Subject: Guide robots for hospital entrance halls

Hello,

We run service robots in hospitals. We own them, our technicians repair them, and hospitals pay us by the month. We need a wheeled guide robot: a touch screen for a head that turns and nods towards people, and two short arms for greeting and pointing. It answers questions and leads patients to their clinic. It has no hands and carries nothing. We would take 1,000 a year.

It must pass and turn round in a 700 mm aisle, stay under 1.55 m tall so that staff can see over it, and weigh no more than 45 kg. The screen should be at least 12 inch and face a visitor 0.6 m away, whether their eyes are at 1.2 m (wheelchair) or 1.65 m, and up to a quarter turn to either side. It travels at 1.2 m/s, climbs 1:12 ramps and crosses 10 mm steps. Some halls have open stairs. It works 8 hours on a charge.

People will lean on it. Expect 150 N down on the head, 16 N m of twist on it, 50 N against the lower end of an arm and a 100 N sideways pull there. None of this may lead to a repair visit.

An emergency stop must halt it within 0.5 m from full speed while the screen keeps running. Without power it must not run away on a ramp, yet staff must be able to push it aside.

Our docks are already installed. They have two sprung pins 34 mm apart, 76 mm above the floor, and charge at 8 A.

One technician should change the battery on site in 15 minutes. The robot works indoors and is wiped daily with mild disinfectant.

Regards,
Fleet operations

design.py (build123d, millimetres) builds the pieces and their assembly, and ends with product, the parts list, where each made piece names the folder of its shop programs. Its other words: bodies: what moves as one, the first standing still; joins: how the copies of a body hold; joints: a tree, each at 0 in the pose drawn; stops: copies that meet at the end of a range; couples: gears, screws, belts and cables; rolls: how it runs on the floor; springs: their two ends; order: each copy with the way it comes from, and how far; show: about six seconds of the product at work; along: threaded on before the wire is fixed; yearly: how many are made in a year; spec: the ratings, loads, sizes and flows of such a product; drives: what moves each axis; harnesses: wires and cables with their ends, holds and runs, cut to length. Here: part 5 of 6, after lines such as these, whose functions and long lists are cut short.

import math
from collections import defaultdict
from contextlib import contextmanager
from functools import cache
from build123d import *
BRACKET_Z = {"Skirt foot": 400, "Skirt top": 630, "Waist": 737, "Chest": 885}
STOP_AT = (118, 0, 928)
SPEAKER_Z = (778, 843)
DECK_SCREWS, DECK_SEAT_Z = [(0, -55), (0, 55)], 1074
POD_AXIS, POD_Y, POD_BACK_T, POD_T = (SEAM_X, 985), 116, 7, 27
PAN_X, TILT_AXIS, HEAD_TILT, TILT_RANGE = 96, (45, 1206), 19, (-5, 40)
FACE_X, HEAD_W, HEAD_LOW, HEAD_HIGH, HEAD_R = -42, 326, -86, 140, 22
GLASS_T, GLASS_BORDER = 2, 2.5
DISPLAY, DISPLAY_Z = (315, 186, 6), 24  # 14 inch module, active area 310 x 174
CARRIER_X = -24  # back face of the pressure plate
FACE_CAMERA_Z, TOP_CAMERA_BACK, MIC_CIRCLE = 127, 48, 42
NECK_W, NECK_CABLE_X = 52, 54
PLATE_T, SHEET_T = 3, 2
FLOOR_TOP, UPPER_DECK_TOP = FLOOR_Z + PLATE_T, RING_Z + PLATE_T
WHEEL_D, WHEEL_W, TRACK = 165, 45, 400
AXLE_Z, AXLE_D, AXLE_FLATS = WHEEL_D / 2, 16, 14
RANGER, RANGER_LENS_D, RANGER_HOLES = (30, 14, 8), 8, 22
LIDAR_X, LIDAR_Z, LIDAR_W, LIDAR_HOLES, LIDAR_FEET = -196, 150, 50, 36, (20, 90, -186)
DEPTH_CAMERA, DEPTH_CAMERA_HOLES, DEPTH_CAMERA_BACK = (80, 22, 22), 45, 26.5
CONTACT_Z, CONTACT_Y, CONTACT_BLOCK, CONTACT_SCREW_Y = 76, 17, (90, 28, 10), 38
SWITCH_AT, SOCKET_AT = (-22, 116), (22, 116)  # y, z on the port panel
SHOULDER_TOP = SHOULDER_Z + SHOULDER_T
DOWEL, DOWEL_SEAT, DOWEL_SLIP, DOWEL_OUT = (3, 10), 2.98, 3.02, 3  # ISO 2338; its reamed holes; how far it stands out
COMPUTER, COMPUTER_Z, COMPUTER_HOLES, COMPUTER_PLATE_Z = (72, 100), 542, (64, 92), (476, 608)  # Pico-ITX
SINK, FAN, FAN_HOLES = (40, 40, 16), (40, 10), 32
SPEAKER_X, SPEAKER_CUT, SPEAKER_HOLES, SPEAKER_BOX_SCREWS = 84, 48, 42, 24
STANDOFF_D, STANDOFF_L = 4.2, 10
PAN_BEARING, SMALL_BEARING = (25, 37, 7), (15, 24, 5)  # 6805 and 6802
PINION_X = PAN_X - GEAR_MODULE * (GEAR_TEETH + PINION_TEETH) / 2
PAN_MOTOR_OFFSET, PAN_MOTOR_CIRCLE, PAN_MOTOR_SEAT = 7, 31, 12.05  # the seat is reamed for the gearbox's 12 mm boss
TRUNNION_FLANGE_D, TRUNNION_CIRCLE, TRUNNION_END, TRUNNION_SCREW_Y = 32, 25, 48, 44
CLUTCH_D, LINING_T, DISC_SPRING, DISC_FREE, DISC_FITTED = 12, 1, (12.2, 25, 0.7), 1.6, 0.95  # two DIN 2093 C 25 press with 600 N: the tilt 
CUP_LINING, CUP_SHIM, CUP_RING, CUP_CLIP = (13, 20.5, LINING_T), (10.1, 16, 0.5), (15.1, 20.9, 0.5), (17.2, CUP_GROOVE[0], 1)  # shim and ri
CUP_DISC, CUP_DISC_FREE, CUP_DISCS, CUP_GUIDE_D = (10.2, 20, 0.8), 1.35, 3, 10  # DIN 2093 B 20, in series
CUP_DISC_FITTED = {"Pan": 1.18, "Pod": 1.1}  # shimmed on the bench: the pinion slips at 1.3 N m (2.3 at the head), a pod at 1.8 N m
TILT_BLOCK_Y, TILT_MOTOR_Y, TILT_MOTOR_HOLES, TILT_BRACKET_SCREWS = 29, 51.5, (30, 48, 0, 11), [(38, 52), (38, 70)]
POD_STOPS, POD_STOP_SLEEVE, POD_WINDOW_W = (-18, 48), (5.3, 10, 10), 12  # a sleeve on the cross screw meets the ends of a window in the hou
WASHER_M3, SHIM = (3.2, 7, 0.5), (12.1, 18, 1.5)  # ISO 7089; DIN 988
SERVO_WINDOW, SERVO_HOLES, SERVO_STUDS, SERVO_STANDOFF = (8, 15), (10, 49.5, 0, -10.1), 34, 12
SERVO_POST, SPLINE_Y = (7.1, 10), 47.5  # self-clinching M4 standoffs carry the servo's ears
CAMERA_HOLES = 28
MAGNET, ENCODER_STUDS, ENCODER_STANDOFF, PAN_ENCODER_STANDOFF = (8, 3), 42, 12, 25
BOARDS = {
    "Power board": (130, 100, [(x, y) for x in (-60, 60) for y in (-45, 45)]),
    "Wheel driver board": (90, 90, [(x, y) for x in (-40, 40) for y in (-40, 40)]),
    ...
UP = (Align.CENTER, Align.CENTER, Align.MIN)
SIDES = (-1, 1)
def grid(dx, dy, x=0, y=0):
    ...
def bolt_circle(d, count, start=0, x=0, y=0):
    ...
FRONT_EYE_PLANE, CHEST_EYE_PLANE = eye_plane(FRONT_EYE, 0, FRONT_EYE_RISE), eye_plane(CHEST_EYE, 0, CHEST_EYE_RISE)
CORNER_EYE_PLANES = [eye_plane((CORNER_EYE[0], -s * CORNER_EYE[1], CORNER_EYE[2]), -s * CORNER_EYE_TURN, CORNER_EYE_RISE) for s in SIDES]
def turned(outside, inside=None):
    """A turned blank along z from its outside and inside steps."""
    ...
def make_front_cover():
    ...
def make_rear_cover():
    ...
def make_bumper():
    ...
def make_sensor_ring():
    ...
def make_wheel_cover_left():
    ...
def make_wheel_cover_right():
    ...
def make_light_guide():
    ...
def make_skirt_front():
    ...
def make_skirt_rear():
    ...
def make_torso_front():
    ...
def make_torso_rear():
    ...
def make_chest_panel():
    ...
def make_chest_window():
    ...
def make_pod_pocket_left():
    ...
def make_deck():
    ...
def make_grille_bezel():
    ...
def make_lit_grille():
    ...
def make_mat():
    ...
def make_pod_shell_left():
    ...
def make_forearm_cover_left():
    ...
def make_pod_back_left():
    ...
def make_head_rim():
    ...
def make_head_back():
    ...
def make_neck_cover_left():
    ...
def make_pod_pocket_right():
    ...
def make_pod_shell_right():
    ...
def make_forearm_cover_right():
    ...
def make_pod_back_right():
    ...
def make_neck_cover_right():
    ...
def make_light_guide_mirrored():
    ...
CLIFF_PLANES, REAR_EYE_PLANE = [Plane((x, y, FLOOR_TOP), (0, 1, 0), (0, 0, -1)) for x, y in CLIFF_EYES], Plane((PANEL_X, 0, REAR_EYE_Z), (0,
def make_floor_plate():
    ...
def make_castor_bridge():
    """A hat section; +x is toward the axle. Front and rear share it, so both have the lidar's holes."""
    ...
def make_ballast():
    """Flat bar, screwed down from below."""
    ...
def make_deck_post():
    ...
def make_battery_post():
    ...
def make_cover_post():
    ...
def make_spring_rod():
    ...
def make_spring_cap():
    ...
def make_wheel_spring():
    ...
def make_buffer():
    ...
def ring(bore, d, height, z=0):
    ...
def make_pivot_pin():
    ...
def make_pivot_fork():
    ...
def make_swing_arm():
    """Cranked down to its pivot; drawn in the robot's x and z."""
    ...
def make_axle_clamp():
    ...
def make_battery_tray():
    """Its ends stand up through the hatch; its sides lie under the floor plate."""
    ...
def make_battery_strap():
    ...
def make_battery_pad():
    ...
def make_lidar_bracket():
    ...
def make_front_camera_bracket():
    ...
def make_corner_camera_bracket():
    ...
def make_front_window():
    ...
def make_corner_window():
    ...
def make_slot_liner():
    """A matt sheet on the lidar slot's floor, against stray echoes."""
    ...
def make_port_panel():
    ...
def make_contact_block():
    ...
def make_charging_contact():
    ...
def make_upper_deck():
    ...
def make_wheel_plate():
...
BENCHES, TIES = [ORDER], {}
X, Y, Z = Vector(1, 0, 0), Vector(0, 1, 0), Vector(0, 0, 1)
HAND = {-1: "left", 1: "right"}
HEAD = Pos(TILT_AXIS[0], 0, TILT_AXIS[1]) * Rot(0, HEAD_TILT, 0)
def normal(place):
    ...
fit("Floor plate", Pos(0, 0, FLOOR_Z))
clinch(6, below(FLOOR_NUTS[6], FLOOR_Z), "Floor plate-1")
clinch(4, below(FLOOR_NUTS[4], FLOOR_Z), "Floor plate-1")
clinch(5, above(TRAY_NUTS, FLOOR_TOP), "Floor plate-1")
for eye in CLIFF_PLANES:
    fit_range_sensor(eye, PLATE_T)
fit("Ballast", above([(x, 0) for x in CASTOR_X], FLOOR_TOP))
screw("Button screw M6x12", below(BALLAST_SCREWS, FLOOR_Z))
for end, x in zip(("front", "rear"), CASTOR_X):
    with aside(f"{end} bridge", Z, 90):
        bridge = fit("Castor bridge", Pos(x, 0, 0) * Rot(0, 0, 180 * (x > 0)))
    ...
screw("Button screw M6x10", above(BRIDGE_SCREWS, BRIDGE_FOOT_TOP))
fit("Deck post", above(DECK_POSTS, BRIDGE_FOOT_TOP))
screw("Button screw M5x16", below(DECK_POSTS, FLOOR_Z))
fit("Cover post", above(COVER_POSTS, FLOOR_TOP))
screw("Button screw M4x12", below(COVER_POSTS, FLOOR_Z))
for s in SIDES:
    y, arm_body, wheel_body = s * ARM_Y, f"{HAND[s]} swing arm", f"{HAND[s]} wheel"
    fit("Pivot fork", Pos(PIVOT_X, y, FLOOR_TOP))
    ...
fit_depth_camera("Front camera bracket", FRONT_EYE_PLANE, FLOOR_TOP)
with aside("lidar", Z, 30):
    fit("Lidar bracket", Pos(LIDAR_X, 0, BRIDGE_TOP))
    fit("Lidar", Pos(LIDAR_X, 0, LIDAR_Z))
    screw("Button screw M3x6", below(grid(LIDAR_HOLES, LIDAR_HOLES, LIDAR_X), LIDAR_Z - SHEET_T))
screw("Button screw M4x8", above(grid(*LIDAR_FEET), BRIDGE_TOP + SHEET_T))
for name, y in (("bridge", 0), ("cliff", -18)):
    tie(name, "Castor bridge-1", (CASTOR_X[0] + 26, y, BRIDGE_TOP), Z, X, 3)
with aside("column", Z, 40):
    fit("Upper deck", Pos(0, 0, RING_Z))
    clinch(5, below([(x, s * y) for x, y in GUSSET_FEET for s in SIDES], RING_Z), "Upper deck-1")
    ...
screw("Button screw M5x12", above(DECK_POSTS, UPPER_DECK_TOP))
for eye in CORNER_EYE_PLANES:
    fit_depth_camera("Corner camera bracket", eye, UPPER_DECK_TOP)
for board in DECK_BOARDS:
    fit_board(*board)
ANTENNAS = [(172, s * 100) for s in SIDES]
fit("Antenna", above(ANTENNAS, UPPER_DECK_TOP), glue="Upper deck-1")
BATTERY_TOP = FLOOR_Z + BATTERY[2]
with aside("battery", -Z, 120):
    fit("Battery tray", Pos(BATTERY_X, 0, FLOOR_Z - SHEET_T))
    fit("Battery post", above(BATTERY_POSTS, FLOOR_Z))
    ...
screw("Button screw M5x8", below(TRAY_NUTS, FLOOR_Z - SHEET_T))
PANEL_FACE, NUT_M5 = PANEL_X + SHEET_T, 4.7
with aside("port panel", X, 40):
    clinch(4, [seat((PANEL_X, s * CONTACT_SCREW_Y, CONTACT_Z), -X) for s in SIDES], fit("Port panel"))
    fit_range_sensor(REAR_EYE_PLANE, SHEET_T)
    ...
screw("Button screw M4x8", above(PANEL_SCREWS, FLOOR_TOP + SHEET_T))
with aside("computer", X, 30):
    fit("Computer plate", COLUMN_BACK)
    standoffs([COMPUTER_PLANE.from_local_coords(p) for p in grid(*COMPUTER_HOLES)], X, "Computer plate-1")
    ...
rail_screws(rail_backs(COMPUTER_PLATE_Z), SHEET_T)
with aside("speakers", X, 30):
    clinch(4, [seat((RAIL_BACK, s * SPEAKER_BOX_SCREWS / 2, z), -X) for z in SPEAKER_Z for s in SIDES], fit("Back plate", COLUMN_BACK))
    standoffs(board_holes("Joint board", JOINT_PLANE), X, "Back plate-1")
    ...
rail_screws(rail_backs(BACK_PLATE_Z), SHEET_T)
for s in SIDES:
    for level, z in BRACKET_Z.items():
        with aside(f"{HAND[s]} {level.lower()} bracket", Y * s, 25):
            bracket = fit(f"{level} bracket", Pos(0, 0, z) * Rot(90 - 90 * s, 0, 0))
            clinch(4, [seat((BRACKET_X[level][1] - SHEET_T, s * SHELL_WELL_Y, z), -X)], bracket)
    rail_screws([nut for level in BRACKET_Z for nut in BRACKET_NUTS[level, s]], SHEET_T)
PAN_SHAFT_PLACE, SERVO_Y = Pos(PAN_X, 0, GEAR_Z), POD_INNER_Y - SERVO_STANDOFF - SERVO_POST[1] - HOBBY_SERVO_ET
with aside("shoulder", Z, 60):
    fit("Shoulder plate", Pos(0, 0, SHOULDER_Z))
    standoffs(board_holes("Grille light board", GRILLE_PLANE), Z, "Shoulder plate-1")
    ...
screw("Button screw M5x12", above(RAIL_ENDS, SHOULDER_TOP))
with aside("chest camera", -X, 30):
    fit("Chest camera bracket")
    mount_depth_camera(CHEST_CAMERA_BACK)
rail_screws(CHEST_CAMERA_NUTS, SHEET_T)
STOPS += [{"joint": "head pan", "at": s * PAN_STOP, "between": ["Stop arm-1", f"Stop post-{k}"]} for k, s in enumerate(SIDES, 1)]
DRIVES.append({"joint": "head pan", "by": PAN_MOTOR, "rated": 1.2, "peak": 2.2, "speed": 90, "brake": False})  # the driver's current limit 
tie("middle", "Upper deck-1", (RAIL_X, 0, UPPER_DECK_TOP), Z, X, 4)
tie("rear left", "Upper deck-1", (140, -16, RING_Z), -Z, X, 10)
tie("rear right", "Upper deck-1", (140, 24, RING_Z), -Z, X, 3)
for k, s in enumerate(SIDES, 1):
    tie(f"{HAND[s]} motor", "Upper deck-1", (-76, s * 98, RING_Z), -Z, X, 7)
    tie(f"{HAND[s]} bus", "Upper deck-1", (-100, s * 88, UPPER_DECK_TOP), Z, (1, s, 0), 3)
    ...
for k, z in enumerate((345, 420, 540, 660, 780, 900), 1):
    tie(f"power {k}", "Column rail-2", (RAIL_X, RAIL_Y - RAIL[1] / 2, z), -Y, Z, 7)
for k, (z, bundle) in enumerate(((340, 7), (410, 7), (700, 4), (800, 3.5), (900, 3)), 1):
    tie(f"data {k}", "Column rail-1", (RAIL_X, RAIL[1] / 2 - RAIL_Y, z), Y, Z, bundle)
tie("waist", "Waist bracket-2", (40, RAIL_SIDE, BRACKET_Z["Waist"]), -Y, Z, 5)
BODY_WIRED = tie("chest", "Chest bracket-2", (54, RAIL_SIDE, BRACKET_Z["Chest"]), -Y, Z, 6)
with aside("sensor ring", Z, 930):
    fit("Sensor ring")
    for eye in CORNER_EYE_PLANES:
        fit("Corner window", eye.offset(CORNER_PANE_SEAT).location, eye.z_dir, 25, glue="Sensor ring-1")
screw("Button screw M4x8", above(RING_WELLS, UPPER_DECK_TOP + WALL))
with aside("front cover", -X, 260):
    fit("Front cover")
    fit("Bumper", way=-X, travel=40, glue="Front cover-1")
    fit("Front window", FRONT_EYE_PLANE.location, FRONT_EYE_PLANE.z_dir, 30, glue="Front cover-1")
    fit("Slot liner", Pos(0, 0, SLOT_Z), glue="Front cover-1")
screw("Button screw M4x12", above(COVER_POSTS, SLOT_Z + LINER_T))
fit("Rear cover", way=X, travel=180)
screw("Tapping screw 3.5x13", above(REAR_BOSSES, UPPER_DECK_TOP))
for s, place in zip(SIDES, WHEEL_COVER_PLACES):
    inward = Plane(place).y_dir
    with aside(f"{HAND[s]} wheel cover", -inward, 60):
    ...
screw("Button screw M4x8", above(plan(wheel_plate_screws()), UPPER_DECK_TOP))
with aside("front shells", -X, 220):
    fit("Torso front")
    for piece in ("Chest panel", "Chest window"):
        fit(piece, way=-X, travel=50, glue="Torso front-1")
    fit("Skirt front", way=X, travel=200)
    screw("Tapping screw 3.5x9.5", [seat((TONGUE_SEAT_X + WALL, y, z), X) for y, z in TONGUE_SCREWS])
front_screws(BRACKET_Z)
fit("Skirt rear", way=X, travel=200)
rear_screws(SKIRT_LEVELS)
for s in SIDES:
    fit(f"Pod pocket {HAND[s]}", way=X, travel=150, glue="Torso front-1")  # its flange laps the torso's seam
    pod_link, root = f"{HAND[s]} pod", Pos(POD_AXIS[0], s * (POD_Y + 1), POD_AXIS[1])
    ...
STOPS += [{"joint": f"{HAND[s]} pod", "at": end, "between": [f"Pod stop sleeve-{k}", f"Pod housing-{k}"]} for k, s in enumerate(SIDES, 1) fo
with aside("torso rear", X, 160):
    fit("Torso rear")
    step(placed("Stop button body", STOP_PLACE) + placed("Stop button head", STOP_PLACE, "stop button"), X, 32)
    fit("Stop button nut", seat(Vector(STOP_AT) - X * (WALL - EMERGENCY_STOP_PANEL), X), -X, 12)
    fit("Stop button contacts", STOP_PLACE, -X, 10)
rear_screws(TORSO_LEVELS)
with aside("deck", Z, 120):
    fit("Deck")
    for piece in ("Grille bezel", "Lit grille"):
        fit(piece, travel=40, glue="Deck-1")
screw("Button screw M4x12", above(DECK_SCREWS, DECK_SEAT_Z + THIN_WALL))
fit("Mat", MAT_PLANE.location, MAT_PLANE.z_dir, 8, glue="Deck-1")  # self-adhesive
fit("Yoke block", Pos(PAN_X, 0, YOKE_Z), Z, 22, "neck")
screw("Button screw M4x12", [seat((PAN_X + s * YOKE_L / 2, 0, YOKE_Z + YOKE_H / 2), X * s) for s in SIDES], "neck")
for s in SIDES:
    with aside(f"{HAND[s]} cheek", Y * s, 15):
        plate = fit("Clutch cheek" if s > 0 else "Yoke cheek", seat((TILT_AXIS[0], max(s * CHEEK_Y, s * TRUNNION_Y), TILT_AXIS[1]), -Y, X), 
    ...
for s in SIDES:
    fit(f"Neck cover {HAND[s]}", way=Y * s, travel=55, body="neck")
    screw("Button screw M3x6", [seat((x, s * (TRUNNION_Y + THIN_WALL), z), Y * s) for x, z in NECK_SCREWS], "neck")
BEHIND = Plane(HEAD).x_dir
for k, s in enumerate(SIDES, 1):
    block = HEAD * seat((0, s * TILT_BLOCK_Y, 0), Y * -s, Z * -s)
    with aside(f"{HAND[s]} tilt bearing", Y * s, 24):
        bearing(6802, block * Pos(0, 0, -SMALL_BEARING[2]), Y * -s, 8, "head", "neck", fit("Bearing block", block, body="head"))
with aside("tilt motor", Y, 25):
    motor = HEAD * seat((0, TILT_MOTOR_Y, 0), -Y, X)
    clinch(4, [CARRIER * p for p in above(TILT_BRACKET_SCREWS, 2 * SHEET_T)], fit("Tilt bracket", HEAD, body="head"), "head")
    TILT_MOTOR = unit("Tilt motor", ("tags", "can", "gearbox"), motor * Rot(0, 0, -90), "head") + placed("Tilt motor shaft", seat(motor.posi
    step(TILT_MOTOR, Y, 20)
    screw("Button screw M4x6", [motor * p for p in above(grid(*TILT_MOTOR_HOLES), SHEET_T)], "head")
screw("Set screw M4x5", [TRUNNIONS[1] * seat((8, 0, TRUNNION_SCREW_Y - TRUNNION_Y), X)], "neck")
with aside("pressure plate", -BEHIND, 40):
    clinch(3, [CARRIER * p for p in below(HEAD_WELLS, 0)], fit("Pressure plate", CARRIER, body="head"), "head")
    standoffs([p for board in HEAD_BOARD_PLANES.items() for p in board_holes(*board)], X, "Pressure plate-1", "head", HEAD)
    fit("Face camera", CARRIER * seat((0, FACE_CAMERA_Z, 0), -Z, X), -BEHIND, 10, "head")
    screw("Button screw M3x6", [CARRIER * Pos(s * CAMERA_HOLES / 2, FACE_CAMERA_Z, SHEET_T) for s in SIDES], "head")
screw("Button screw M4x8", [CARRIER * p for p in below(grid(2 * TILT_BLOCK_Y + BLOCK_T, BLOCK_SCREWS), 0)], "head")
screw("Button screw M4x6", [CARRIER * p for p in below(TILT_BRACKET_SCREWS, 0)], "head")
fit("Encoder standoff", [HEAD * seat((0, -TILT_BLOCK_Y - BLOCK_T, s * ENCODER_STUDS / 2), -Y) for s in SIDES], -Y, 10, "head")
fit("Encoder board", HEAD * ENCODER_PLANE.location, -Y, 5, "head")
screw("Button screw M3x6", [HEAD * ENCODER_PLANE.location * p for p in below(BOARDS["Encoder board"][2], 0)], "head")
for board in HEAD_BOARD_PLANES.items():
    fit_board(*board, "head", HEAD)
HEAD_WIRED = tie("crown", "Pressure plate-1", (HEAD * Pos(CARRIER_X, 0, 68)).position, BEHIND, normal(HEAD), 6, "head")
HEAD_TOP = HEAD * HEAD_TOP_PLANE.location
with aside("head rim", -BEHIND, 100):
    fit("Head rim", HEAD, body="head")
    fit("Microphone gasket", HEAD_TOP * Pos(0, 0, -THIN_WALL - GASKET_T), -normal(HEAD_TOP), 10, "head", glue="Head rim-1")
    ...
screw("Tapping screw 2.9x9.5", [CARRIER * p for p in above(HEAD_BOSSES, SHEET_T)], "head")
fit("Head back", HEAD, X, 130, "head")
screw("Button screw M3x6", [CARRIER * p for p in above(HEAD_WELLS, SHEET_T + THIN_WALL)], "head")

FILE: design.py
STOPS += [{"joint": "head tilt", "at": end - HEAD_TILT, "between": ["Bearing block-2", "Stop post-4"]} for end in TILT_RANGE]
DRIVES.append({"joint": "head tilt", "by": TILT_MOTOR[2:], "rated": 2.5, "peak": 3, "speed": 50, "brake": False})  # the worm locks itself; the clutch limits the torque


# ======== Wiring
# Pack 25.2 V (21 to 29.4) with a 25 A fuse at its terminals, fuse 15 A, main switch: feeds the power board. The dock charges it at 8 A through a 10 A fuse and two diodes.
# DRIVE 25.2 V, behind the 30 A relays K1 and K2 in series and their precharge. It feeds:
#   each wheel driver through a 10 A fuse (3 A, 9 A peak), which feeds its hub motor (4 A, 10 A peak) and reads its Hall sensors and encoder;
#   JOINTS through a 3 A fuse (1.3 A, 2.7 A with all four held): joint board 1 (pan motor and encoder, both servos at 6 V) and joint board 2 (tilt motor and encoder).
# COMPUTER 12 V, 2.5 A, fuse 3 A: computer, and from it fan, speakers, display and four depth cameras.
# LOGIC 5 V, 1.1 A, fuse 1.5 A: motion board and wheel drivers; lidar, cliff sensors and side lights behind two 0.75 A fuses; rear sensor.
# UPPER 5 V, 0.7 A, fuse 1 A: joint boards, grille light, head board with its cameras and microphones.
# Each of the stop button's two contacts opens one relay, and either relay cuts all six drives; the computer stays on. The motion board reads both contacts
# and the voltage behind each relay. As DRIVE falls, a relay on each wheel driver drops and shorts the windings, with no supply of its own:
# the robot stops from 1.2 m/s in 0.35 m and creeps at 0.08 m/s on a 1:12 ramp. The tilt worm holds the head.
CUT_LENGTHS = {  # free length of each stretch, in the order of the runs
    "Pack": [350], "Port panel": [67, 140, 155, 75, 75, 120, 100, 155, 100], "Base bus": [245, 145], "Cliff sensors": [255, 140, 155], "Lidar": [185],
    "Wheel supply left": [205], "Wheel bus left": [90, 190], "Hub motor left": [250, 85, 95, 90], "Side lights left": [195, 155, 115, 145],
    "Wheel supply right": [260], "Wheel bus right": [90, 205], "Hub motor right": [250, 85, 90, 95], "Side lights right": [200, 155, 115, 145],
    "Column": [80, 85, 95, 185, 80, 85, 125, 125, 125, 125, 145, 240], "Base data": [115, 320, 175, 260, 270, 155, 260, 75, 95, 90, 95, 95, 95, 95],
    "Antenna left": [95, 165, 190], "Antenna right": [95, 165, 190], "Fan": [45], "Chest": [120, 120, 105, 105, 135, 170, 135], "Servo left": [140],
    "Servo right": [140], "Pan": [105, 225], "Grille light": [220], "Neck": [155, 155, 155, 150, 315, 135, 95, 53, 180], "Tilt": [70, 145],
    "Hub supply": [105], "Face camera": [190], "Upward camera": [190], "Touch panel": [190], "Microphones": [195],
}
HARNESSES = []
POWER, MOTION, SHOULDER, HEAD_JOINT, HUB = "Power board-1", "Motion board-1", "Joint board-1", "Joint board-2", "Head board-1"


def xyz(v):
    return [round(c, 3) + 0 for c in v]


def port(board, ref, **more):
    return {"board": board, "ref": ref, **more}


def terminal(on, by, at, out, row, **more):
    return {"on": on, "by": by, "at": xyz(at), "out": xyz(out), "row": xyz(row), **more}


def in_head(*point):
    return (HEAD * Pos(*point)).position


def computer_port(by, x, y, side):
    """A socket in the computer's lower (-1) or upper (1) row."""
    return terminal("Computer-1", by, (x, y, COMPUTER_Z + side * COMPUTER[1] / 2), Z * side, Y, keyed="numbered sleeves")


def ranger_port(k, eye):
    return terminal(f"Range sensor-{k}", "JST PH 3", eye.offset(-RANGER[2]).origin, -eye.z_dir, eye.x_dir, keyed="numbered sleeves")


def cores(a, b, *wires, first=(1, 1)):
    """Wires "net size colour", with their amps, from pin to like pin of two ends."""
    wires = [w if isinstance(w, tuple) else (w, 0.05) for w in wires]
    return [[text.split()[0], f"{a}.{first[0] + k}", f"{b}.{first[1] + k}", text.split(" ", 1)[1], amps] for k, (text, amps) in enumerate(wires)]


def usb(a, b, amps=0.4):
    return {"kind": "USB cable, high flex", "d": 2.6, "from": a, "to": b, "amps": amps}


def harness(name, after, ends, runs, wires=(), cables=(), forks=None):
    """runs: ends, ties and forks by name, with the points that lead between them; a run in a pair has that cover."""
    lengths, holds, laid = iter(CUT_LENGTHS.get(name, ())), {k: {"at": xyz(at), "along": xyz(way)} for k, (at, way) in (forks or {}).items()}, []
    for run in runs:
        stations, cover = run if isinstance(run, tuple) else (run, None)
        via = []
        for station in stations[:-1]:
            via += [station, next(lengths, 0)] if isinstance(station, str) else [xyz(station)]
        holds.update({k: TIES[k] for k in stations if isinstance(k, str) and k in TIES})
        laid.append({"via": via + stations[-1:], **({"cover": cover} if cover else {})})
    HARNESSES.append({"name": name, "after": after, "ends": ends, "holds": holds, "runs": laid, "wires": list(wires), "cables": list(cables)})


def lead(name, after, a, b, way, *wires, cover=None):
    """A harness of two ends; without wires it is a USB cable."""
    harness(name, after, {"a": a, "b": b}, [(["a", *way, "b"], cover)], cores("a", "b", *wires), [] if wires else [usb("a", "b")])


CAN_PAIR = "CANH AWG26 silicone yellow", "CANL AWG26 silicone green"

# ---- Base
lead("Pack", BODY_WIRED, terminal("Battery-1", "XT60", (-62, 0, BATTERY_TOP), Z, Y), port(POWER, "J1"),  # its slack lets the pack come out as far as its plug
     [(-54, -28, 192), (-12, -62, 184), (32, -38, 186), (42, -2, 218), (50, 0, 255), (76, 0, 292)], ("GND AWG14 silicone black", 9), ("PACK AWG14 silicone red", 9),
     cover="sleeve")  # it lies ahead of the power board's fuse, and passes the upper deck's cut edge

harness("Port panel", BODY_WIRED,
        {"switch": terminal("Main switch-1", "spade 6.3", (PANEL_FACE - 26, *SWITCH_AT), -X, Y, pitch=10), "main": port(POWER, "J2", keyed="a female socket; the pack's is male"), "charge": port(POWER, "J3"),
         "sensor": ranger_port(3, REAR_EYE_PLANE), "rear": port(POWER, "J10"),
         **{pole: terminal(f"Charging contact-{k}", "ring M5", (PANEL_FACE - NUT_M5, s * CONTACT_Y, CONTACT_Z), Y * s, -X) for k, s, pole in zip((1, 2), SIDES, ("plus", "minus"))}},
        [["switch", (185, -20, 135), "panel"], ["plus", (228, -42, 80), (195, -25, 105), "panel"], ["minus", (228, 42, 80), (195, 5, 105), "panel"], (["sensor", (195, -6, 143), "panel"], "twisted"),
         (["panel", (172, -16, 200), "rear left", (75, -16, 212), (58, -16, 232), "deck"], "braid"), ["deck", (80, -22, 292), "main"], ["deck", (64, -6, 305), (90, 24, 295), "charge"],
         (["deck", (66, -10, 278), (90, 10, 272), "rear"], "twisted")],
        cores("main", "switch", ("SWITCHED AWG14 silicone orange", 9), ("FUSED AWG14 silicone red", 9))
        + cores("charge", "plus", ("CHARGE AWG16 silicone red", 8)) + cores("charge", "minus", ("GND AWG16 silicone black", 8), first=(3, 1))
        + cores("rear", "sensor", "LOGIC AWG26 red", "GND AWG26 black", "REAR AWG26 white"),
        forks={"panel": ((178, -16, 165), Z), "deck": ((58, -16, 255), Z)})
lead("Base bus", BODY_WIRED, port(POWER, "J9"), port(MOTION, "J1"), [(165, 15, 268), (90, 14, 262), (30, 10, 238), "middle", (-80, 12, 245), (-112, 26, 270)],
     ("LOGIC>+5V AWG24 red", 1.1), ("GND AWG24 black", 1.1), *CAN_PAIR,
     *(f"{net} AWG28 {colour}" for net, colour in zip("ENABLE PACK_SENSE DRIVE_SENSE MID_SENSE STOP_SENSE DOCK_SENSE REAR".split(), "white blue violet grey brown orange pink".split())), cover="twisted")
harness("Cliff sensors", BODY_WIRED, {"feed": port(MOTION, "J8"), **{HAND[s]: ranger_port(k, eye) for k, s, eye in zip((1, 2), SIDES, CLIFF_PLANES)}},
        [(["feed", (-108, -30, 262), (-88, -22, 225), (-108, -20, 135), "cliff"], "twisted"),
         *((["cliff", (-205, 10 * s - 8, 100), (-236, 26 * s, 98), (-252, 46 * s, 84), HAND[s]], "twisted") for s in SIDES)],
        [w for s, pin in zip(SIDES, (1, 5)) for w in cores("feed", HAND[s], "SENSORS AWG26 red", "GND AWG26 black", f"CLIFF_{HAND[s][0].upper()} AWG26 white", first=(pin, 1))])
lead("Lidar", BODY_WIRED, port(MOTION, "J7"), terminal("Lidar-1", "JST GH 6", (LIDAR_X + LIDAR_W / 2, -10, LIDAR_Z + 14), X, Y), [(-115, -20, 262), (-100, -18, 225), (-125, -12, 172)],
     ("SENSORS AWG26 red", 0.4), ("GND AWG26 black", 0.4), "LIDAR_TX AWG26 white", "LIDAR_RX AWG26 blue", cover="twisted")
for k, s in enumerate(SIDES, 1):
    hand, driver = HAND[s], f"Wheel driver board-{k}"
    lead(f"Wheel supply {hand}", BODY_WIRED, port(POWER, f"J{3 + k}", keyed="like outlets"), port(driver, "J1"), [(105, s * 72, 288), (12 - 39 * s, s * 165, 290)],
         ("GND AWG16 silicone black", 3), (f"{hand.upper()}>DRIVE AWG16 silicone red", 3), cover="twisted")
    lead(f"Wheel bus {hand}", BODY_WIRED, port(MOTION, f"J{2 + k}", keyed="like outlets"), port(driver, "J4"), [(-135, s * 58, 260), f"{hand} bus", (-66, s * 172, 245), (-30, s * 200, 268)],
         ("+5V AWG26 red", 0.1), ("GND AWG26 black", 0.1), *CAN_PAIR, cover="twisted")
    harness(f"Hub motor {hand}", BODY_WIRED,
            {"motor": terminal(f"Hub motor stator-{k}", "lead", (0, s * (TRACK / 2 - AXLE_L), AXLE_Z), Y * -s, X, pitch=0.8), "phases": port(driver, "J2"), "sensors": port(driver, "J3")},
            [(["motor", (-25, s * 104, 92), (-100, s * 100, 140), (-114, s * 98, 192), f"{hand} motor"], "sleeve"), ([f"{hand} motor", (-35, s * 98, 220), "fork"], "sleeve"),
             ["fork", (-8 - 6 * s, s * 122, 282), "phases"], ["fork", (12 * s - 6, s * 122, 278), "sensors"]],
            cores("motor", "phases", *((f"{net} AWG18 silicone {colour}", 4) for net, colour in zip("UVW", ("yellow", "green", "blue"))))
            + cores("motor", "sensors", *(f"{net} AWG28 silicone {colour}" for net, colour in zip("+5V GND HALL_U HALL_V HALL_W ENC_A ENC_B".split(), "red black yellow green blue white grey".split())), first=(4, 1)),
            forks={"fork": ((-18, s * 100, 250), Z)})
    front, rear = [port(f"Side light board-{2 * k - 1}", "J2"), port(f"Side light board-{2 * k}", "J1")][::-s]
    harness(f"Side lights {hand}", "@right wheel cover", {"feed": port(MOTION, f"J{4 + k}", keyed="like outlets"), "front": front, "rear": rear},
            [["feed", (-160, s * 70, 258), (-122, s * 128, 240), (-95, s * 152, 214), f"{hand} front light"], [f"{hand} front light", (-28, s * 190, 210), (-30, s * 228, 192), "front"],
             [f"{hand} front light", f"{hand} rear light", (88, s * 180, 212), (94, s * 211, 192), "rear"]],
            [w for to, pin in (("front", 1), ("rear", 4)) for w in cores("feed", to, ("LAMPS>+5V AWG26 red", 0.1), ("LIGHT AWG26 blue", 0.1), first=(pin, 1))])

# ---- Column: supplies run up the right rail, data up the left
harness("Column", BODY_WIRED,
        {"supply": port(POWER, "J6"), "bus": port(POWER, "J7"), "coils": port(POWER, "J8"), "computer": computer_port("JST XH 2", 13, 18, -1), "shoulder": port(SHOULDER, "J1", keyed="like outlets"),
         "stop": terminal("Stop button contacts-1", "spade 2.8", Vector(STOP_AT) - X * 34, -X, Y,
                          pins={str(k): [STOP_AT[0] - 34, y, z] for k, (y, z) in enumerate(grid(EMERGENCY_STOP_BLOCK_W, 13.3, 0, STOP_AT[2]), 1)})},
        [*([start, (x - 6, 44, 280), "fork"] for start, x in (("supply", 156), ("bus", 167), ("coils", 178))),
         (["fork", (10, 18, 300), "power 1", "power 2"], "braid"), ["power 2", (-5, 17, 455), "computer"], (["power 2", "power 3", "power 4", "power 5", "power 6"], "braid"),
         ["power 6", (-22, 8, 940), (0, -2, 960), (32, -8, 954), "shoulder"], (["power 6", (-22, 12, 945), (0, 4, 966), (42, -14, 968), (52, -34, 935), (48, -14, 915), "stop"], "twisted")],
        cores("supply", "computer", ("COMPUTER AWG22 yellow", 2.5), ("GND AWG22 black", 2.5))
        + cores("bus", "shoulder", ("JOINTS AWG22 orange", 1.3), ("GND AWG22 black", 1.3), ("UPPER>+5V AWG22 red", 0.7), ("GND AWG22 black", 0.7), *CAN_PAIR)
        + cores("coils", "stop", "COILS AWG24 brown", "STOP1 AWG24 white", "COILS AWG24 brown", "STOP2 AWG24 grey"),
        forks={"fork": ((125, 36, 300), -X)})
DEPTH_PORTS = [terminal(f"Depth camera-{k}", "JST GH 5", eye.from_local_coords((0, -2, -DEPTH_CAMERA_BACK)), -eye.z_dir, eye.x_dir) for k, eye in enumerate([FRONT_EYE_PLANE, *CORNER_EYE_PLANES], 1)]
BASE_UNITS = {**dict(zip(("front", "left", "right"), DEPTH_PORTS)), "motion": port(MOTION, "J2"), "service": terminal("Service socket-1", "lead", (PANEL_FACE - 26, *SOCKET_AT), -X, Y)}
BASE_PORTS = {**{f"{name} port": name for name in BASE_UNITS}, "second service port": "service"}  # each half of the double socket has its own lead
harness("Base data", BODY_WIRED,
        {**BASE_UNITS, **{name: computer_port("JST GH 5", *at, -1) for name, at in zip(BASE_PORTS, [(x, y) for x in (10, 17) for y in (-21, -11, -1)])}},
        [["front", (-229, 0, 135), (-200, 0, 100), "bridge", (-102, 4, 130), (-88, 4, 225), (-40, -10, 290), "data 1"], ["motion", (-110, 0, 275), (-45, -10, 290), "data 1"],
         *([HAND[s], (-160, s * 72, 274), (-105, s * 28, 282), (-45, s * 6 - 10, 295), "data 1"] for s in SIDES),
         ["service", (188, 24, 140), (180, 24, 195), "rear right", (55, 22, 212), (20, 0, 255), (-20, -14, 300), "data 1"], (["data 1", "data 2"], "ties"),
         *(["data 2", (-5, -13, 452), name] for name in BASE_PORTS)],
        cables=[usb(unit, name) for name, unit in BASE_PORTS.items()])
for k, (x, y) in enumerate(ANTENNAS, 1):
    s = SIDES[k - 1]
    harness(f"Antenna {HAND[s]}", BODY_WIRED,
            {"a": terminal(f"Antenna-{k}", "lead", (x - 11, y, UPPER_DECK_TOP + 5), -X, Y), "b": terminal("Computer-1", "U.FL", (12, s * 31, COMPUTER_Z - 24), X, Y, exit=[0, 0, -1])},
            [["a", f"{HAND[s]} antenna foot", (15, s * 58, 262), f"{HAND[s]} antenna", (10, s * 52, 410), (20, s * 34, 485), "b"]], cables=[{"kind": "coax 1.13", "d": 1.13, "from": "a", "to": "b"}])
lead("Fan", BODY_WIRED, terminal("Fan frame-1", "lead", (30, FAN[0] / 2, COMPUTER_Z - 8), Y, X), terminal("Computer-1", "PicoBlade 2", (12, 31, COMPUTER_Z + 18), X, Z), [(32, 33, COMPUTER_Z + 5)],
     ("+5V AWG28 red", 0.12), ("GND AWG28 black", 0.12))
harness("Chest", BODY_WIRED,
        {"camera": terminal("Depth camera-4", "JST GH 5", CHEST_CAMERA_BACK.from_local_coords((0, -2)), -CHEST_CAMERA_BACK.z_dir, CHEST_CAMERA_BACK.x_dir), "camera port": computer_port("JST GH 5", 10, -21, 1), "audio": computer_port("JST PH 4", 10, -8, 1),
         **{f"speaker {k}": terminal(f"Speaker terminals-{k}", "solder", (SPEAKER_X - 19.5, 0, z - 21.8), -X, Y, pitch=6, after=f"Speaker terminals-{k}") for k, z in enumerate(SPEAKER_Z, 1)}},
        [["camera port", (2, -19, 645), "data 3"], ["audio", (2, -11, 645), "data 3"], ["data 3", "data 4", "data 5", (-36, -10, 960), (-56, -3, 998), "camera"],
         *(([f"data {2 + k}", (-22, -6, z - 16), (-8, 0, z), (15, 0, z - 2), (45, 0, z - 21), f"speaker {k}"], "twisted") for k, z in enumerate(SPEAKER_Z, 1))],
        [w for k in (1, 2) for w in cores("audio", f"speaker {k}", (f"SPK{k}+ AWG26 white", 1), (f"SPK{k}- AWG26 black", 1), first=(2 * k - 1, 1))], [usb("camera", "camera port")])

# ---- Shoulder
for k, s in enumerate(SIDES, 1):
    lead(f"Servo {HAND[s]}", BODY_WIRED, port(SHOULDER, f"J{3 + k}", keyed="each on its own side"), terminal(f"Servo case-{k}", "lead", (POD_AXIS[0], s * (SERVO_Y + 4 - HOBBY_SERVO_DOWN), POD_AXIS[1] + 9), Z, X),
         [(36, s * 30, 915), (28, s * 14, 965), (24, s * 13, 998)], f"SERVO_{HAND[s][0].upper()} AWG26 silicone orange", ("+6V AWG26 silicone red", 0.7), ("GND AWG26 silicone brown", 0.7))
ENCODER_WIRES = "+3V3 AWG28 blue", "GND AWG28 black", "ENC_A AWG28 yellow", "ENC_B AWG28 green"
harness("Pan", BODY_WIRED,
        {"driver": port(SHOULDER, "J3"), "encoder": port("Encoder board-1", "J1"), "motor": terminal("Pan motor-1", "solder", (PINION_X - PAN_MOTOR_OFFSET - 1.5, 0, SHOULDER_TOP + 62), -X, Y, pitch=22)},
        [["driver", (44, 44, 942), (52, 54, 972), "encoder"], (["driver", (32, 26, 938), (24, 4, 972), (0, 3, 990), (0, 0, 1050), "motor"], "twisted")],
        cores("driver", "motor", ("MOTOR_A AWG24 red", 0.35), ("MOTOR_B AWG24 white", 0.35)) + cores("driver", "encoder", *ENCODER_WIRES, first=(3, 1)))
lead("Grille light", BODY_WIRED, port(SHOULDER, "J6"), port("Grille light board-1", "J1"), [(30, -26, 942), (22, -4, 972), (-35, -4, 992), (-50, 0, 1025), (-66, 0, 1044)],
     ("+5V AWG26 red", 0.15), ("LIGHT AWG26 blue", 0.15))

# ---- Through the hollow pan shaft and over the tilt axis into the head
TIES["neck"]["after"], TIES["crown"]["after"] = "@right cheek", HEAD_WIRED
HEAD_UP, DISPLAY_BACK = normal(HEAD), FACE_X + GLASS_T + DISPLAY[2]
harness("Neck", BODY_WIRED,
        {"shoulder": port(SHOULDER, "J2", keyed="like outlets"), "hub port": computer_port("JST GH 5", 10, 20, 1),
         "video": computer_port("DF13 2x10", 17, 16, 1), "head": port(HEAD_JOINT, "J2", fitted_in_place=True, after=HEAD_WIRED), "hub": port(HUB, "J2", after=HEAD_WIRED),
         "display": terminal("Display-1", "DF13 2x10", in_head(DISPLAY_BACK, 10, 104), BEHIND, Y, fitted_in_place=True, after="@head rim")},
        [["hub port", (22, 28, 660), "waist"], ["video", (28, 26, 660), "waist"], ["waist", "chest"], ["shoulder", (40, 18, 915), (30, 33, 872), (40, 35, 852), "chest"],
         ["chest", (62, 26, 935), (PAN_X - 3, 2, 980), (PAN_X, 0, 1010), (PAN_X, 0, 1130), "neck"], ["neck", (60, 3, 1200), (NECK_CABLE_X, 0, 1228), "crown"],
         ["crown", in_head(-8, -10, 96), in_head(10, -40, 102), "head"], ["crown", in_head(-12, 4, 92), "display"], ["crown", in_head(-4, -6, 94), in_head(14, -26, 84), in_head(12, -60, 25), "hub"]],
        cores("shoulder", "head", ("JOINTS AWG24 silicone orange", 0.6), ("GND AWG24 silicone black", 0.6), ("+5V AWG24 silicone red", 0.6), ("GND AWG24 silicone black", 0.6), *CAN_PAIR),
        [usb("hub port", "hub", 0.05), {"kind": "eDP micro-wire bundle, high flex", "d": 2.6, "from": "video", "to": "display", "amps": 0.5}])
harness("Tilt", HUB,
        {"driver": port(HEAD_JOINT, "J3"), "encoder": port("Encoder board-2", "J1"), "motor": terminal("Tilt motor tags-1", "solder", in_head(0, TILT_MOTOR_Y + 16.5, 100), HEAD_UP, BEHIND, pitch=20.8)},
        [["driver", in_head(10, -38, 72), in_head(2, -48, 54), "encoder"], (["driver", in_head(10, -22, 100), in_head(4, 30, 116), in_head(0, 58, 124), "motor"], "twisted")],
        cores("driver", "motor", ("MOTOR_A AWG24 red", 0.6), ("MOTOR_B AWG24 white", 0.6)) + cores("driver", "encoder", *ENCODER_WIRES, first=(3, 1)))
harness("Hub supply", HUB, {"a": port(HEAD_JOINT, "J1", keyed="like outlets"), "b": port(HUB, "J1")}, [(["a", in_head(12, -96, 82), in_head(6, -110, 48), "b"], "twisted")],
        cores("a", "b", ("+5V AWG24 red", 0.55), ("GND AWG24 black", 0.55), first=(3, 1)))
USB_WIRES = ("+5V AWG28 red", 0.2), "DM{} AWG28 white", "DP{} AWG28 green", ("GND AWG28 black", 0.2)
for k, (name, socket, way) in enumerate([
        ("Face camera", terminal("Face camera-1", "JST SH 4", in_head(CARRIER_X - SHEET_T, 0, FACE_CAMERA_Z), BEHIND, Y), [(6, -88, 50), (12, -60, 115), (-4, -18, 127)]),
        ("Upward camera", terminal("Upward camera-1", "JST SH 4", (HEAD_TOP * Pos(0, 0, -TOP_STACK - 7)).position, -normal(HEAD_TOP), Y), [(12, -66, 42), (26, -10, 62), (22, 16, 95)]),
        ("Touch panel", terminal("Display-1", "JST SH 4", in_head(DISPLAY_BACK, -13, 106), BEHIND, Y), [(16, -62, 30), (22, -42, 80), (8, -30, 118)])], 1):
    lead(name, HUB, port(HUB, f"J{2 + k}", keyed="like outlets"), socket | {"after": "@head rim", "keyed": "numbered sleeves"}, [in_head(*p) for p in way], *(w.format(k) if isinstance(w, str) else w for w in USB_WIRES), cover="twisted")
lead("Microphones", "@head rim", port(HUB, "J6"), port("Microphone board-1", "J1"), [in_head(6, -100, 22), in_head(24, -50, 55), in_head(28, -8, 105)],
     *(f"{net} AWG28 {colour}" for net, colour in zip("+3V3 GND SCK WS SD1 SD2 SD3".split(), "red black yellow green blue white grey".split())))


def copies(name, piece):
    return [place * piece for place in PLACES[name]]


if __name__ == "__main__":
    assembly = Compound(children=[
        *copies("Floor plate", make_floor_plate()),  # Floor plate
        *copies("Ballast", make_ballast()),  # Ballast
        *copies("Clinch nut M6", make_clinch_nut(6, 11, 4)),  # Clinch nut M6
        *copies("Clinch nut M4", make_clinch_nut(4, 7.9, 2)),  # Clinch nut M4
        *copies("Castor bridge", make_castor_bridge()),  # Castor bridge
        *copies("Range sensor", make_range_sensor()),  # Range sensor
        *copies("Deck post", make_deck_post()),  # Deck post
        *copies("Button screw M5x16", make_screw("ISO7380", 5, 16)),  # Button screw M5x16
        *copies("Button screw M5x12", make_screw("ISO7380", 5, 12)),  # Button screw M5x12
        *copies("Castor plate", make_castor_plate()),  # Castor plate
        *copies("Castor fork", make_castor_fork()),  # Castor fork
        *copies("Castor wheel", make_castor_wheel()),  # Castor wheel
        *copies("Button screw M6x12", make_screw("ISO7380", 6, 12)),  # Button screw M6x12
        *copies("Lock nut M6", make_lock_nut(6, 10, 5.2, 7)),  # Lock nut M6
        *copies("Button screw M6x10", make_screw("ISO7380", 6, 10)),  # Button screw M6x10
        *copies("Cover post", make_cover_post()),  # Cover post
        *copies("Button screw M4x12", make_screw("ISO7380", 4, 12)),  # Button screw M4x12
        *copies("Pivot fork", make_pivot_fork()),  # Pivot fork
        *copies("Spring rod", make_spring_rod()),  # Spring rod
        *copies("Buffer", make_buffer()),  # Buffer
        *copies("Swing arm", make_swing_arm()),  # Swing arm
        *copies("Pivot bush", make_pivot_bush()),  # Pivot bush
        *copies("Hub motor stator", make_hub_stator()),  # Hub motor stator
        *copies("Hub motor rotor", make_hub_rotor()),  # Hub motor rotor
        *copies("Tyre", make_tyre()),  # Tyre
        *copies("Axle clamp", make_axle_clamp()),  # Axle clamp
        *copies("Cap screw M6x35", make_screw("ISO4762", 6, 35)),  # Cap screw M6x35
        *copies("Pivot pin", make_pivot_pin()),  # Pivot pin
        *copies("E-clip", make_clip(8, 16, 1, 6.5)),  # E-clip
        *copies("Wheel spring", make_wheel_spring()),  # Wheel spring
        *copies("Spring cap", make_spring_cap()),  # Spring cap
        *copies("Cap screw M5x50", make_screw("ISO4762", 5, 50)),  # Cap screw M5x50
        *copies("Battery tray", make_battery_tray()),  # Battery tray
        *copies("Battery post", make_battery_post()),  # Battery post
        *copies("Front camera bracket", make_front_camera_bracket()),  # Front camera bracket
        *copies("Button screw M4x8", make_screw("ISO7380", 4, 8)),  # Button screw M4x8
        *copies("Depth camera", make_depth_camera()),  # Depth camera
        *copies("Button screw M3x6", make_screw("ISO7380", 3, 6)),  # Button screw M3x6
        *copies("Lidar bracket", make_lidar_bracket()),  # Lidar bracket
        *copies("Lidar", make_lidar()),  # Lidar
        *copies("Tie mount", make_tie_mount()),  # Tie mount
        *copies("Upper deck", make_upper_deck()),  # Upper deck
        *copies("Clinch nut M5", make_clinch_nut(5, 8.7, 2)),  # Clinch nut M5
        *copies("Clinch standoff", ring(3, STANDOFF_D, STANDOFF_L)),  # Clinch standoff
        *copies("Column rail", make_column_rail()),  # Column rail
        *copies("Dowel", turned([DOWEL])),  # Dowel
        *copies("Slot nut", make_slot_nut()),  # Slot nut
        *copies("Gusset", make_gusset()),  # Gusset
        *copies("Button screw M5x8", make_screw("ISO7380", 5, 8)),  # Button screw M5x8
        *copies("Corner camera bracket", make_corner_camera_bracket()),  # Corner camera bracket
        *copies("Power board", make_power_board()),  # Power board
        *copies("Wheel driver board", make_wheel_driver_board()),  # Wheel driver board
        *copies("Motion board", make_motion_board()),  # Motion board
        *copies("Antenna", make_antenna()),  # Antenna
        *copies("Battery", make_battery()),  # Battery
        *copies("Battery strap", make_battery_strap()),  # Battery strap
        *copies("Battery pad", make_battery_pad()),  # Battery pad
        *copies("Port panel", make_port_panel()),  # Port panel
        *copies("Contact block", make_contact_block()),  # Contact block
        *copies("Charging contact", make_charging_contact()),  # Charging contact
        *copies("Nut M5", make_nut(5, 8, 4.7)),  # Nut M5
        *copies("Button screw M4x16", make_screw("ISO7380", 4, 16)),  # Button screw M4x16
        *copies("Main switch", make_panel_unit()),  # Main switch
        *copies("Panel nut M22", make_nut(22, 25, 3)),  # Panel nut M22
        *copies("Service socket", make_panel_unit(socket=True)),  # Service socket
        *copies("Computer plate", make_computer_plate()),  # Computer plate
        *copies("Computer", make_computer()),  # Computer
        *copies("Heat sink", make_heat_sink()),  # Heat sink
        *copies("Fan frame", make_fan_frame()),  # Fan frame
        *copies("Fan rotor", make_fan_rotor()),  # Fan rotor
        *copies("Button screw M3x16", make_screw("ISO7380", 3, 16)),  # Button screw M3x16
        *copies("Back plate", make_back_plate()),  # Back plate
        *copies("Speaker box", make_speaker_box()),  # Speaker box
        *copies("Speaker frame", make_speaker_frame_frame()),  # Speaker frame
        *copies("Speaker magnet", make_speaker_frame_magnet()),  # Speaker magnet
        *copies("Speaker cone", make_speaker_frame_cone()),  # Speaker cone
        *copies("Speaker terminals", make_speaker_frame_terminals()),  # Speaker terminals
        *copies("Tapping screw 2.9x9.5", make_screw("TAPPING", 2.9, 9.5)),  # Tapping screw 2.9x9.5
        *copies("Joint board", make_joint_board()),  # Joint board
        *copies("Skirt foot bracket", make_skirt_foot_bracket()),  # Skirt foot bracket
        *copies("Skirt top bracket", make_skirt_top_bracket()),  # Skirt top bracket
        *copies("Waist bracket", make_waist_bracket()),  # Waist bracket
        *copies("Chest bracket", make_chest_bracket()),  # Chest bracket
        *copies("Servo plate", make_servo_plate()),  # Servo plate
        *copies("Servo case", make_hobby_servo_case()),  # Servo case
        *copies("Servo output", make_hobby_servo_output()),  # Servo output
        *copies("Clinch standoff M4", ring(4, *SERVO_POST)),  # Clinch standoff M4
        *copies("Shoulder plate", make_shoulder_plate()),  # Shoulder plate
        *copies("Pan housing", make_pan_housing()),  # Pan housing
        *copies("Bearing 6805 outer ring", make_bearing_ring(PAN_BEARING, outer=True)),  # Bearing 6805 outer ring
        *copies("Bearing 6805 inner ring", make_bearing_ring(PAN_BEARING, outer=False)),  # Bearing 6805 inner ring
        *copies("Pan spacer", make_pan_spacer()),  # Pan spacer
        *copies("Pan inner spacer", make_pan_inner_spacer()),  # Pan inner spacer
        *copies("Pan motor", make_gear_motor_spur_motor()),  # Pan motor
        *copies("Pan motor shaft", make_gear_motor_spur_shaft()),  # Pan motor shaft
        *copies("Washer M3", ring(*WASHER_M3)),  # Washer M3
        *copies("Button screw M3x8", make_screw("ISO7380", 3, 8)),  # Button screw M3x8
        *copies("Pan shaft", make_pan_shaft()),  # Pan shaft
        *copies("Circlip", make_clip(23.9, 30, 1.2, 3)),  # Circlip
        *copies("Pan gear", make_pan_gear()),  # Pan gear
        *copies("Stop arm", make_stop_arm()),  # Stop arm
        *copies("Button screw M3x12", make_screw("ISO7380", 3, 12)),  # Button screw M3x12
        *copies("Stop post", make_stop_post()),  # Stop post

        *copies("Pan pinion", make_pan_pinion()),  # Pan pinion
        *copies("Cup lining", ring(*CUP_LINING)),  # Cup lining
        *copies("Pan clutch hub", make_pan_clutch_hub()),  # Pan clutch hub
        *copies("Clutch shim", ring(*CUP_SHIM)),  # Clutch shim
        *copies("Pan disc spring", make_disc_spring(CUP_DISC, CUP_DISC_FITTED["Pan"])),  # Pan disc spring
        *copies("Support ring", ring(*CUP_RING)),  # Support ring
        *copies("Bore circlip", make_clip(*CUP_CLIP, 5)),  # Bore circlip
        *copies("Set screw M4x5", make_set_screw(4, 5)),  # Set screw M4x5
        *copies("Bearing block", make_bearing_block()),  # Bearing block
        *copies("Bearing 6802 outer ring", make_bearing_ring(SMALL_BEARING, outer=True)),  # Bearing 6802 outer ring
        *copies("Bearing 6802 inner ring", make_bearing_ring(SMALL_BEARING, outer=False)),  # Bearing 6802 inner ring
        *copies("Deck standoff", make_nut(4, 7, DECK_SEAT_Z - SHOULDER_TOP)),  # Deck standoff
        *copies("Grille light board", make_grille_light_board()),  # Grille light board
        *copies("Chest camera bracket", make_chest_camera_bracket()),  # Chest camera bracket
        *copies("Pod housing", make_pod_housing()),  # Pod housing
        *copies("Pod coupling", make_pod_coupling()),  # Pod coupling
        *copies("Pod clutch hub", make_pod_clutch_hub()),  # Pod clutch hub
        *copies("Pod disc spring", make_disc_spring(CUP_DISC, CUP_DISC_FITTED["Pod"])),  # Pod disc spring
        *copies("Pod stop sleeve", ring(*POD_STOP_SLEEVE)),  # Pod stop sleeve
        *copies("Cap screw M5x25", make_screw("ISO4762", 5, 25)),  # Cap screw M5x25
        *copies("Servo standoff", make_stud_standoff(SERVO_STANDOFF)),  # Servo standoff
        *copies("Pan encoder standoff", make_stud_standoff(PAN_ENCODER_STANDOFF)),  # Pan encoder standoff
        *copies("Sensor ring", make_sensor_ring()),  # Sensor ring
        *copies("Corner window", make_corner_window()),  # Corner window
        *copies("Front cover", make_front_cover()),  # Front cover
        *copies("Bumper", make_bumper()),  # Bumper
        *copies("Front window", make_front_window()),  # Front window
        *copies("Slot liner", make_slot_liner()),  # Slot liner
        *copies("Rear cover", make_rear_cover()),  # Rear cover
        *copies("Tapping screw 3.5x13", make_screw("TAPPING", 3.5, 13)),  # Tapping screw 3.5x13
        *copies("Wheel cover left", make_wheel_cover_left()),  # Wheel cover left
        *copies("Light guide", make_light_guide()),  # Light guide
        *copies("Light guide mirrored", make_light_guide_mirrored()),  # Light guide mirrored
        *copies("Side light board", make_side_light_board()),  # Side light board
        *copies("Wheel plate", make_wheel_plate()),  # Wheel plate
        *copies("Wheel cover right", make_wheel_cover_right()),  # Wheel cover right
        *copies("Skirt front", make_skirt_front()),  # Skirt front
        *copies("Tapping screw 3.5x9.5", make_screw("TAPPING", 3.5, 9.5)),  # Tapping screw 3.5x9.5
        *copies("Skirt rear", make_skirt_rear()),  # Skirt rear
        *copies("Torso front", make_torso_front()),  # Torso front
        *copies("Chest panel", make_chest_panel()),  # Chest panel
        *copies("Chest window", make_chest_window()),  # Chest window
        *copies("Pod pocket left", make_pod_pocket_left()),  # Pod pocket left
        *copies("Pod hub", make_pod_hub()),  # Pod hub
        *copies("Pod back left", make_pod_back_left()),  # Pod back left
        *copies("Pod spine", make_pod_spine()),  # Pod spine
        *copies("Pod shell left", make_pod_shell_left()),  # Pod shell left
        *copies("Forearm cover left", make_forearm_cover_left()),  # Forearm cover left
        *copies("Pod pocket right", make_pod_pocket_right()),  # Pod pocket right
        *copies("Pod back right", make_pod_back_right()),  # Pod back right
        *copies("Pod shell right", make_pod_shell_right()),  # Pod shell right
        *copies("Forearm cover right", make_forearm_cover_right()),  # Forearm cover right
        *copies("Torso rear", make_torso_rear()),  # Torso rear
        *copies("Stop button body", make_emergency_stop_body()),  # Stop button body
        *copies("Stop button head", make_emergency_stop_head()),  # Stop button head
        *copies("Stop button nut", make_emergency_stop_nut()),  # Stop button nut
        *copies("Stop button contacts", make_emergency_stop_contacts()),  # Stop button contacts
        *copies("Deck", make_deck()),  # Deck
        *copies("Grille bezel", make_grille_bezel()),  # Grille bezel
        *copies("Lit grille", make_lit_grille()),  # Lit grille
        *copies("Mat", make_mat()),  # Mat
        *copies("Yoke block", make_yoke_block()),  # Yoke block
        *copies("Yoke cheek", make_yoke_cheek()),  # Yoke cheek
        *copies("Encoder trunnion", make_encoder_trunnion()),  # Encoder trunnion
        *copies("Encoder magnet", Cylinder(MAGNET[0] / 2, MAGNET[1], align=UP)),  # Encoder magnet
        *copies("Clutch cheek", make_clutch_cheek()),  # Clutch cheek
        *copies("Clutch lining", ring(DISC_SPRING[0], TRUNNION_FLANGE_D, LINING_T)),  # Clutch lining
        *copies("Drive trunnion", make_drive_trunnion()),  # Drive trunnion
        *copies("Disc spring", make_disc_spring(DISC_SPRING, DISC_FITTED)),  # Disc spring
        *copies("Clutch circlip", make_clip(CLUTCH_GROOVE[0], 16, 1, 2)),  # Clutch circlip
        *copies("Neck cover left", make_neck_cover_left()),  # Neck cover left
        *copies("Neck cover right", make_neck_cover_right()),  # Neck cover right
        *copies("Tilt bracket", make_tilt_bracket()),  # Tilt bracket
        *copies("Tilt motor tags", make_worm_gear_motor_tags()),  # Tilt motor tags
        *copies("Tilt motor can", make_worm_gear_motor_motor()),  # Tilt motor can
        *copies("Tilt motor gearbox", make_worm_gear_motor_gearbox()),  # Tilt motor gearbox
        *copies("Tilt motor shaft", make_worm_gear_motor_shaft()),  # Tilt motor shaft
        *copies("Button screw M4x6", make_screw("ISO7380", 4, 6)),  # Button screw M4x6
        *copies("Pressure plate", make_pressure_plate()),  # Pressure plate
        *copies("Clinch nut M3", make_clinch_nut(3, 6.3, 1.5)),  # Clinch nut M3
        *copies("Face camera", make_camera_module()),  # Face camera
        *copies("Encoder standoff", make_stud_standoff(ENCODER_STANDOFF)),  # Encoder standoff
        *copies("Encoder board", make_encoder_board()),  # Encoder board
        *copies("Head board", make_head_board()),  # Head board
        *copies("Head rim", make_head_rim()),  # Head rim
        *copies("Microphone gasket", make_microphone_gasket()),  # Microphone gasket
        *copies("Shim", ring(*SHIM)),  # Shim
        *copies("Microphone board", make_microphone_board()),  # Microphone board
        *copies("Upward camera", make_upward_camera()),  # Upward camera
        *copies("Camera bezel", make_camera_bezel()),  # Camera bezel
        *copies("Touch glass", make_touch_glass()),  # Touch glass
        *copies("Display", make_display()),  # Display
        *copies("Head back", make_head_back()),  # Head back
    ])


def made(material, finish, *names, **more):
    return {name: {"folder": name.lower().replace(" ", "_"), "material": material, "finish": finish, **more} for name in names}


def bought(what, material, finish, grams, **more):
    return {"bought": what, "material": material, "finish": finish, "grams": grams, **more}


def threads(d, pitch, points, start, end, male=False):
    return [{"male": male, "d": d, "pitch": pitch, "from": [x, y, start], "to": [x, y, end]} for x, y in points]


SILVER, GREY, DARK_GREY, BLUE = "#cdcfd2 paint", "#9b9fa2 paint", "#5b5e62 paint", "#35c8ff plastic"
HUB_MOTOR = "brushless hub motor 24 V 100 W, 4 N m, 1 N m/A, 0.8 ohm, 165 x 45 solid tyre, Hall sensors and 1024 line encoder"
CASTOR = "swivel castor, top plate 60 x 60, 63 x 24 polyurethane, 50 kg"
SERVO_UNIT = "hobby servo standard 60 g, digital, steel gears, 360 deg magnetic sensor, no end stops, 2 N m"  # a pod that is pushed slips its clutch as far as a stop
PAN_UNIT = "gear motor 37 mm, 24 V 0.35 A, 35 rpm, 0.7 N m"
TILT_UNIT = "worm gear motor 24 V 0.6 A, 10 rpm, 3.5 N m, 58 x 40, shaft 8 mm"
SPEAKER_UNIT = "full-range loudspeaker 52 x 52 x 32, 4 ohm, 5 W"
FAN_UNIT = "axial fan 40 x 40 x 10, 5 V 0.6 W, 11 m3/h"
STOP_UNIT = "emergency stop button 16 mm, 30 mm head, twist release, 2 NC"
SCREEN = "14 inch 1920 x 1080 touch display with bonded cover glass, eDP, 5 W"
MIDDLE = [(0, 0)]

product = {
    "name": "Hospital guide robot",
    "yearly": 1000,
    "pieces": {
        **made("ABS V0", SILVER, "Front cover", "Rear cover", "Sensor ring", "Torso front", "Torso rear"),
        **made("ABS V0", GREY, "Skirt front", "Skirt rear"),
        **made("ABS V0", DARK_GREY, "Wheel cover left", "Wheel cover right"),
        **made("ABS", SILVER, *(f"{name} {hand}" for name in ("Pod shell", "Pod back", "Neck cover") for hand in HAND.values())),
        **made("ABS", "#808386 paint", "Chest panel", *(f"{name} {hand}" for name in ("Forearm cover", "Pod pocket") for hand in HAND.values())),
        **made("ABS", DARK_GREY, "Grille bezel"),
        **made("ABS", "black plastic", "Speaker box", "Slot liner"),
        **made("PC-ABS", GREY, "Deck"),
        **made("PC-ABS", SILVER, "Head back"),
        **made("PC-ABS", "black plastic", "Head rim"),
        **made("PC", BLUE, "Lit grille", "Light guide", "Light guide mirrored"),
        **made("PC", "#15171c plastic", "Chest window", "Front window", "Corner window"),  # tinted, clear to infrared
        **made("rubber EPDM", "black rubber", "Bumper", "Buffer"),
        **made("PVC", "#b5307f plastic", "Mat"),
        **made("foam", "black foam", "Battery pad", "Microphone gasket"),
        **made("mild steel S235", "black paint", "Floor plate", "Upper deck", "Ballast"),
        **made("steel DC01", "zinc steel", "Castor bridge", "Battery tray", "Battery strap", "Front camera bracket", "Corner camera bracket", "Wheel plate", "Gusset", "Back plate",
               "Chest camera bracket", "Servo plate", "Yoke cheek", "Clutch cheek", "Tilt bracket", "Pod spine", "Stop arm", *(f"{level} bracket" for level in BRACKET_Z)),
        **made("steel DC01", "black paint", "Port panel"),
        **made("aluminium 5052-H32", "aluminium", "Lidar bracket", "Computer plate", "Shoulder plate", "Pressure plate"),
        **made("aluminium 6063-T6", "aluminium", "Column rail", "Pivot fork", "Heat sink"),
        **made("aluminium 6061-T6", "aluminium", "Swing arm", "Axle clamp", "Bearing block", "Yoke block", "Deck post", "Cover post", "Spring cap", "Pan housing", "Pan spacer",
               "Battery post", "Encoder trunnion", "Pod housing", "Pan inner spacer"),
        **made("aluminium 6061-T6", "black aluminium", "Camera bezel"),
        **made("free-cutting steel 11SMnPb30", "blackened steel", "Spring rod", "Pivot pin", "Pan shaft", "Pan gear", "Stop post", "Drive trunnion", "Pod hub",
               "Pod coupling", "Pod clutch hub", "Pan clutch hub"),
        **made("brass C360", "brass", "Pan pinion"),
        **made("brass C360", "nickel", "Charging contact"),
        **made("acetal (POM)", "black plastic", "Contact block"),
        **made("spring steel", "blackened steel", "Wheel spring"),
        **made("FR4", "green plastic", *BOARDS, "Microphone board"),
        "Hub motor stator": bought(HUB_MOTOR, "steel", "steel", 1400),
        "Hub motor rotor": bought(HUB_MOTOR, "aluminium", "aluminium", 1100),
        "Tyre": bought(HUB_MOTOR, "rubber", "black rubber", 450),
        "Castor plate": bought(CASTOR, "steel", "zinc steel", 88),
        "Castor fork": bought(CASTOR, "steel", "zinc steel", 110),
        "Castor wheel": bought(CASTOR, "polyurethane", "grey plastic", 70),
        "Battery": bought("lithium-ion battery pack 7S7P 25.2 V 25 Ah with protection board, thermistor and 25 A fuse at its terminals", "ABS", "#2a5caa plastic", 3550),
        "Lidar": bought("lidar scanner 270 deg, 25 m, 5 V 2 W", "PC", "black plastic", 180, threads=threads(3, 0.5, grid(LIDAR_HOLES, LIDAR_HOLES), 0, 6)),
        "Depth camera": bought("stereo depth camera, USB, 5 V 2 W", "aluminium", "black plastic", 65, threads=threads(3, 0.5, [(s * DEPTH_CAMERA_HOLES / 2, 0) for s in SIDES], 0, 6)),
        "Face camera": bought("camera module 13 MP, USB, 5 V 1 W", "PC", "black plastic", 8, threads=threads(3, 0.5, [(s * CAMERA_HOLES / 2, 0) for s in SIDES], 0, 6)),
        "Range sensor": bought("infrared time-of-flight range sensor, 10 to 1300 mm, pulse output, 5 V 0.15 W", "PC", "black plastic", 4, threads=threads(3, 0.5, bolt_circle(RANGER_HOLES, 2), 0, -7)),
        "Upward camera": bought("infrared fisheye camera, M12 barrel, USB, 5 V 1 W", "aluminium", "black plastic", 10, threads=threads(12, 0.5, MIDDLE, 1, TOP_STACK + 5, True)),
        "Touch glass": bought(SCREEN, "glass", "#14181a plastic", 360),
        "Display": bought(SCREEN, "steel", "steel", 300),
        "Computer": bought("Pico-ITX computer, eight cores, 8 GB, 128 GB, Wi-Fi 6, 4G, stereo amplifier, 12 V 15 W", "FR4", "#1d5c3a plastic", 95),
        "Fan frame": bought(FAN_UNIT, "PBT", "black plastic", 9),
        "Fan rotor": bought(FAN_UNIT, "PBT", "dark grey plastic", 6),
        "Speaker frame": bought(SPEAKER_UNIT, "zinc steel", "zinc steel", 67),
        "Speaker magnet": bought(SPEAKER_UNIT, "hard ferrite", "black ferrite", 37),
        "Speaker cone": bought(SPEAKER_UNIT, "paper", "black paper", 1.4, flexible=True),
        "Speaker terminals": bought(SPEAKER_UNIT, "tinned brass on fibre board", "tin", 0.4),
        "Antenna": bought("Wi-Fi and 4G antenna on an adhesive foot", "ABS", "black plastic", 18),
        "Main switch": bought("latching main switch 22 mm, 30 V DC 20 A", "stainless steel", "steel", 30, threads=threads(22, 1, MIDDLE, -26, 0, True)),
        "Service socket": bought("double USB-A panel socket 22 mm", "PA6", "black plastic", 15, threads=threads(22, 1, MIDDLE, -26, 0, True)),
        "Panel nut M22": bought("panel nut M22 x 1", "brass", "nickel", 4, threads=threads(22, 1, MIDDLE, 0, 3)),
        "Stop button body": bought(STOP_UNIT, "PA6", "black plastic", 5, threads=threads(16, 1, MIDDLE, -9.5, -0.5, True)),
        "Stop button nut": bought(STOP_UNIT, "PA6", "grey plastic", 1.5, threads=threads(16, 1, MIDDLE, -5.9, -2)),
        "Stop button contacts": bought(STOP_UNIT, "PA6", "grey plastic", 5),
        "Stop button head": bought(STOP_UNIT, "PA6", "red plastic", 6),
        "Servo case": bought(SERVO_UNIT, "PA6", "black plastic", 58),
        "Servo output": bought(SERVO_UNIT, "brass", "brass", 1.2, threads=threads(3, 0.5, MIDDLE, 15.4, 10.6)),
        "Pan motor": bought(PAN_UNIT, "steel", "zinc steel", 175, threads=threads(3, 0.5, bolt_circle(PAN_MOTOR_CIRCLE, 6, 30, 0, -PAN_MOTOR_OFFSET), 0, -3)),
        "Pan motor shaft": bought(PAN_UNIT, "steel", "steel", 7),
        "Tilt motor gearbox": bought(TILT_UNIT, "zinc alloy", "zinc alloy", 230, threads=threads(4, 0.7, [(-y, x) for x, y in grid(*TILT_MOTOR_HOLES)], 0, -6)),
        "Tilt motor can": bought(TILT_UNIT, "nickel steel", "nickel", 160),
        "Tilt motor tags": bought(TILT_UNIT, "brass", "brass", 0.22),
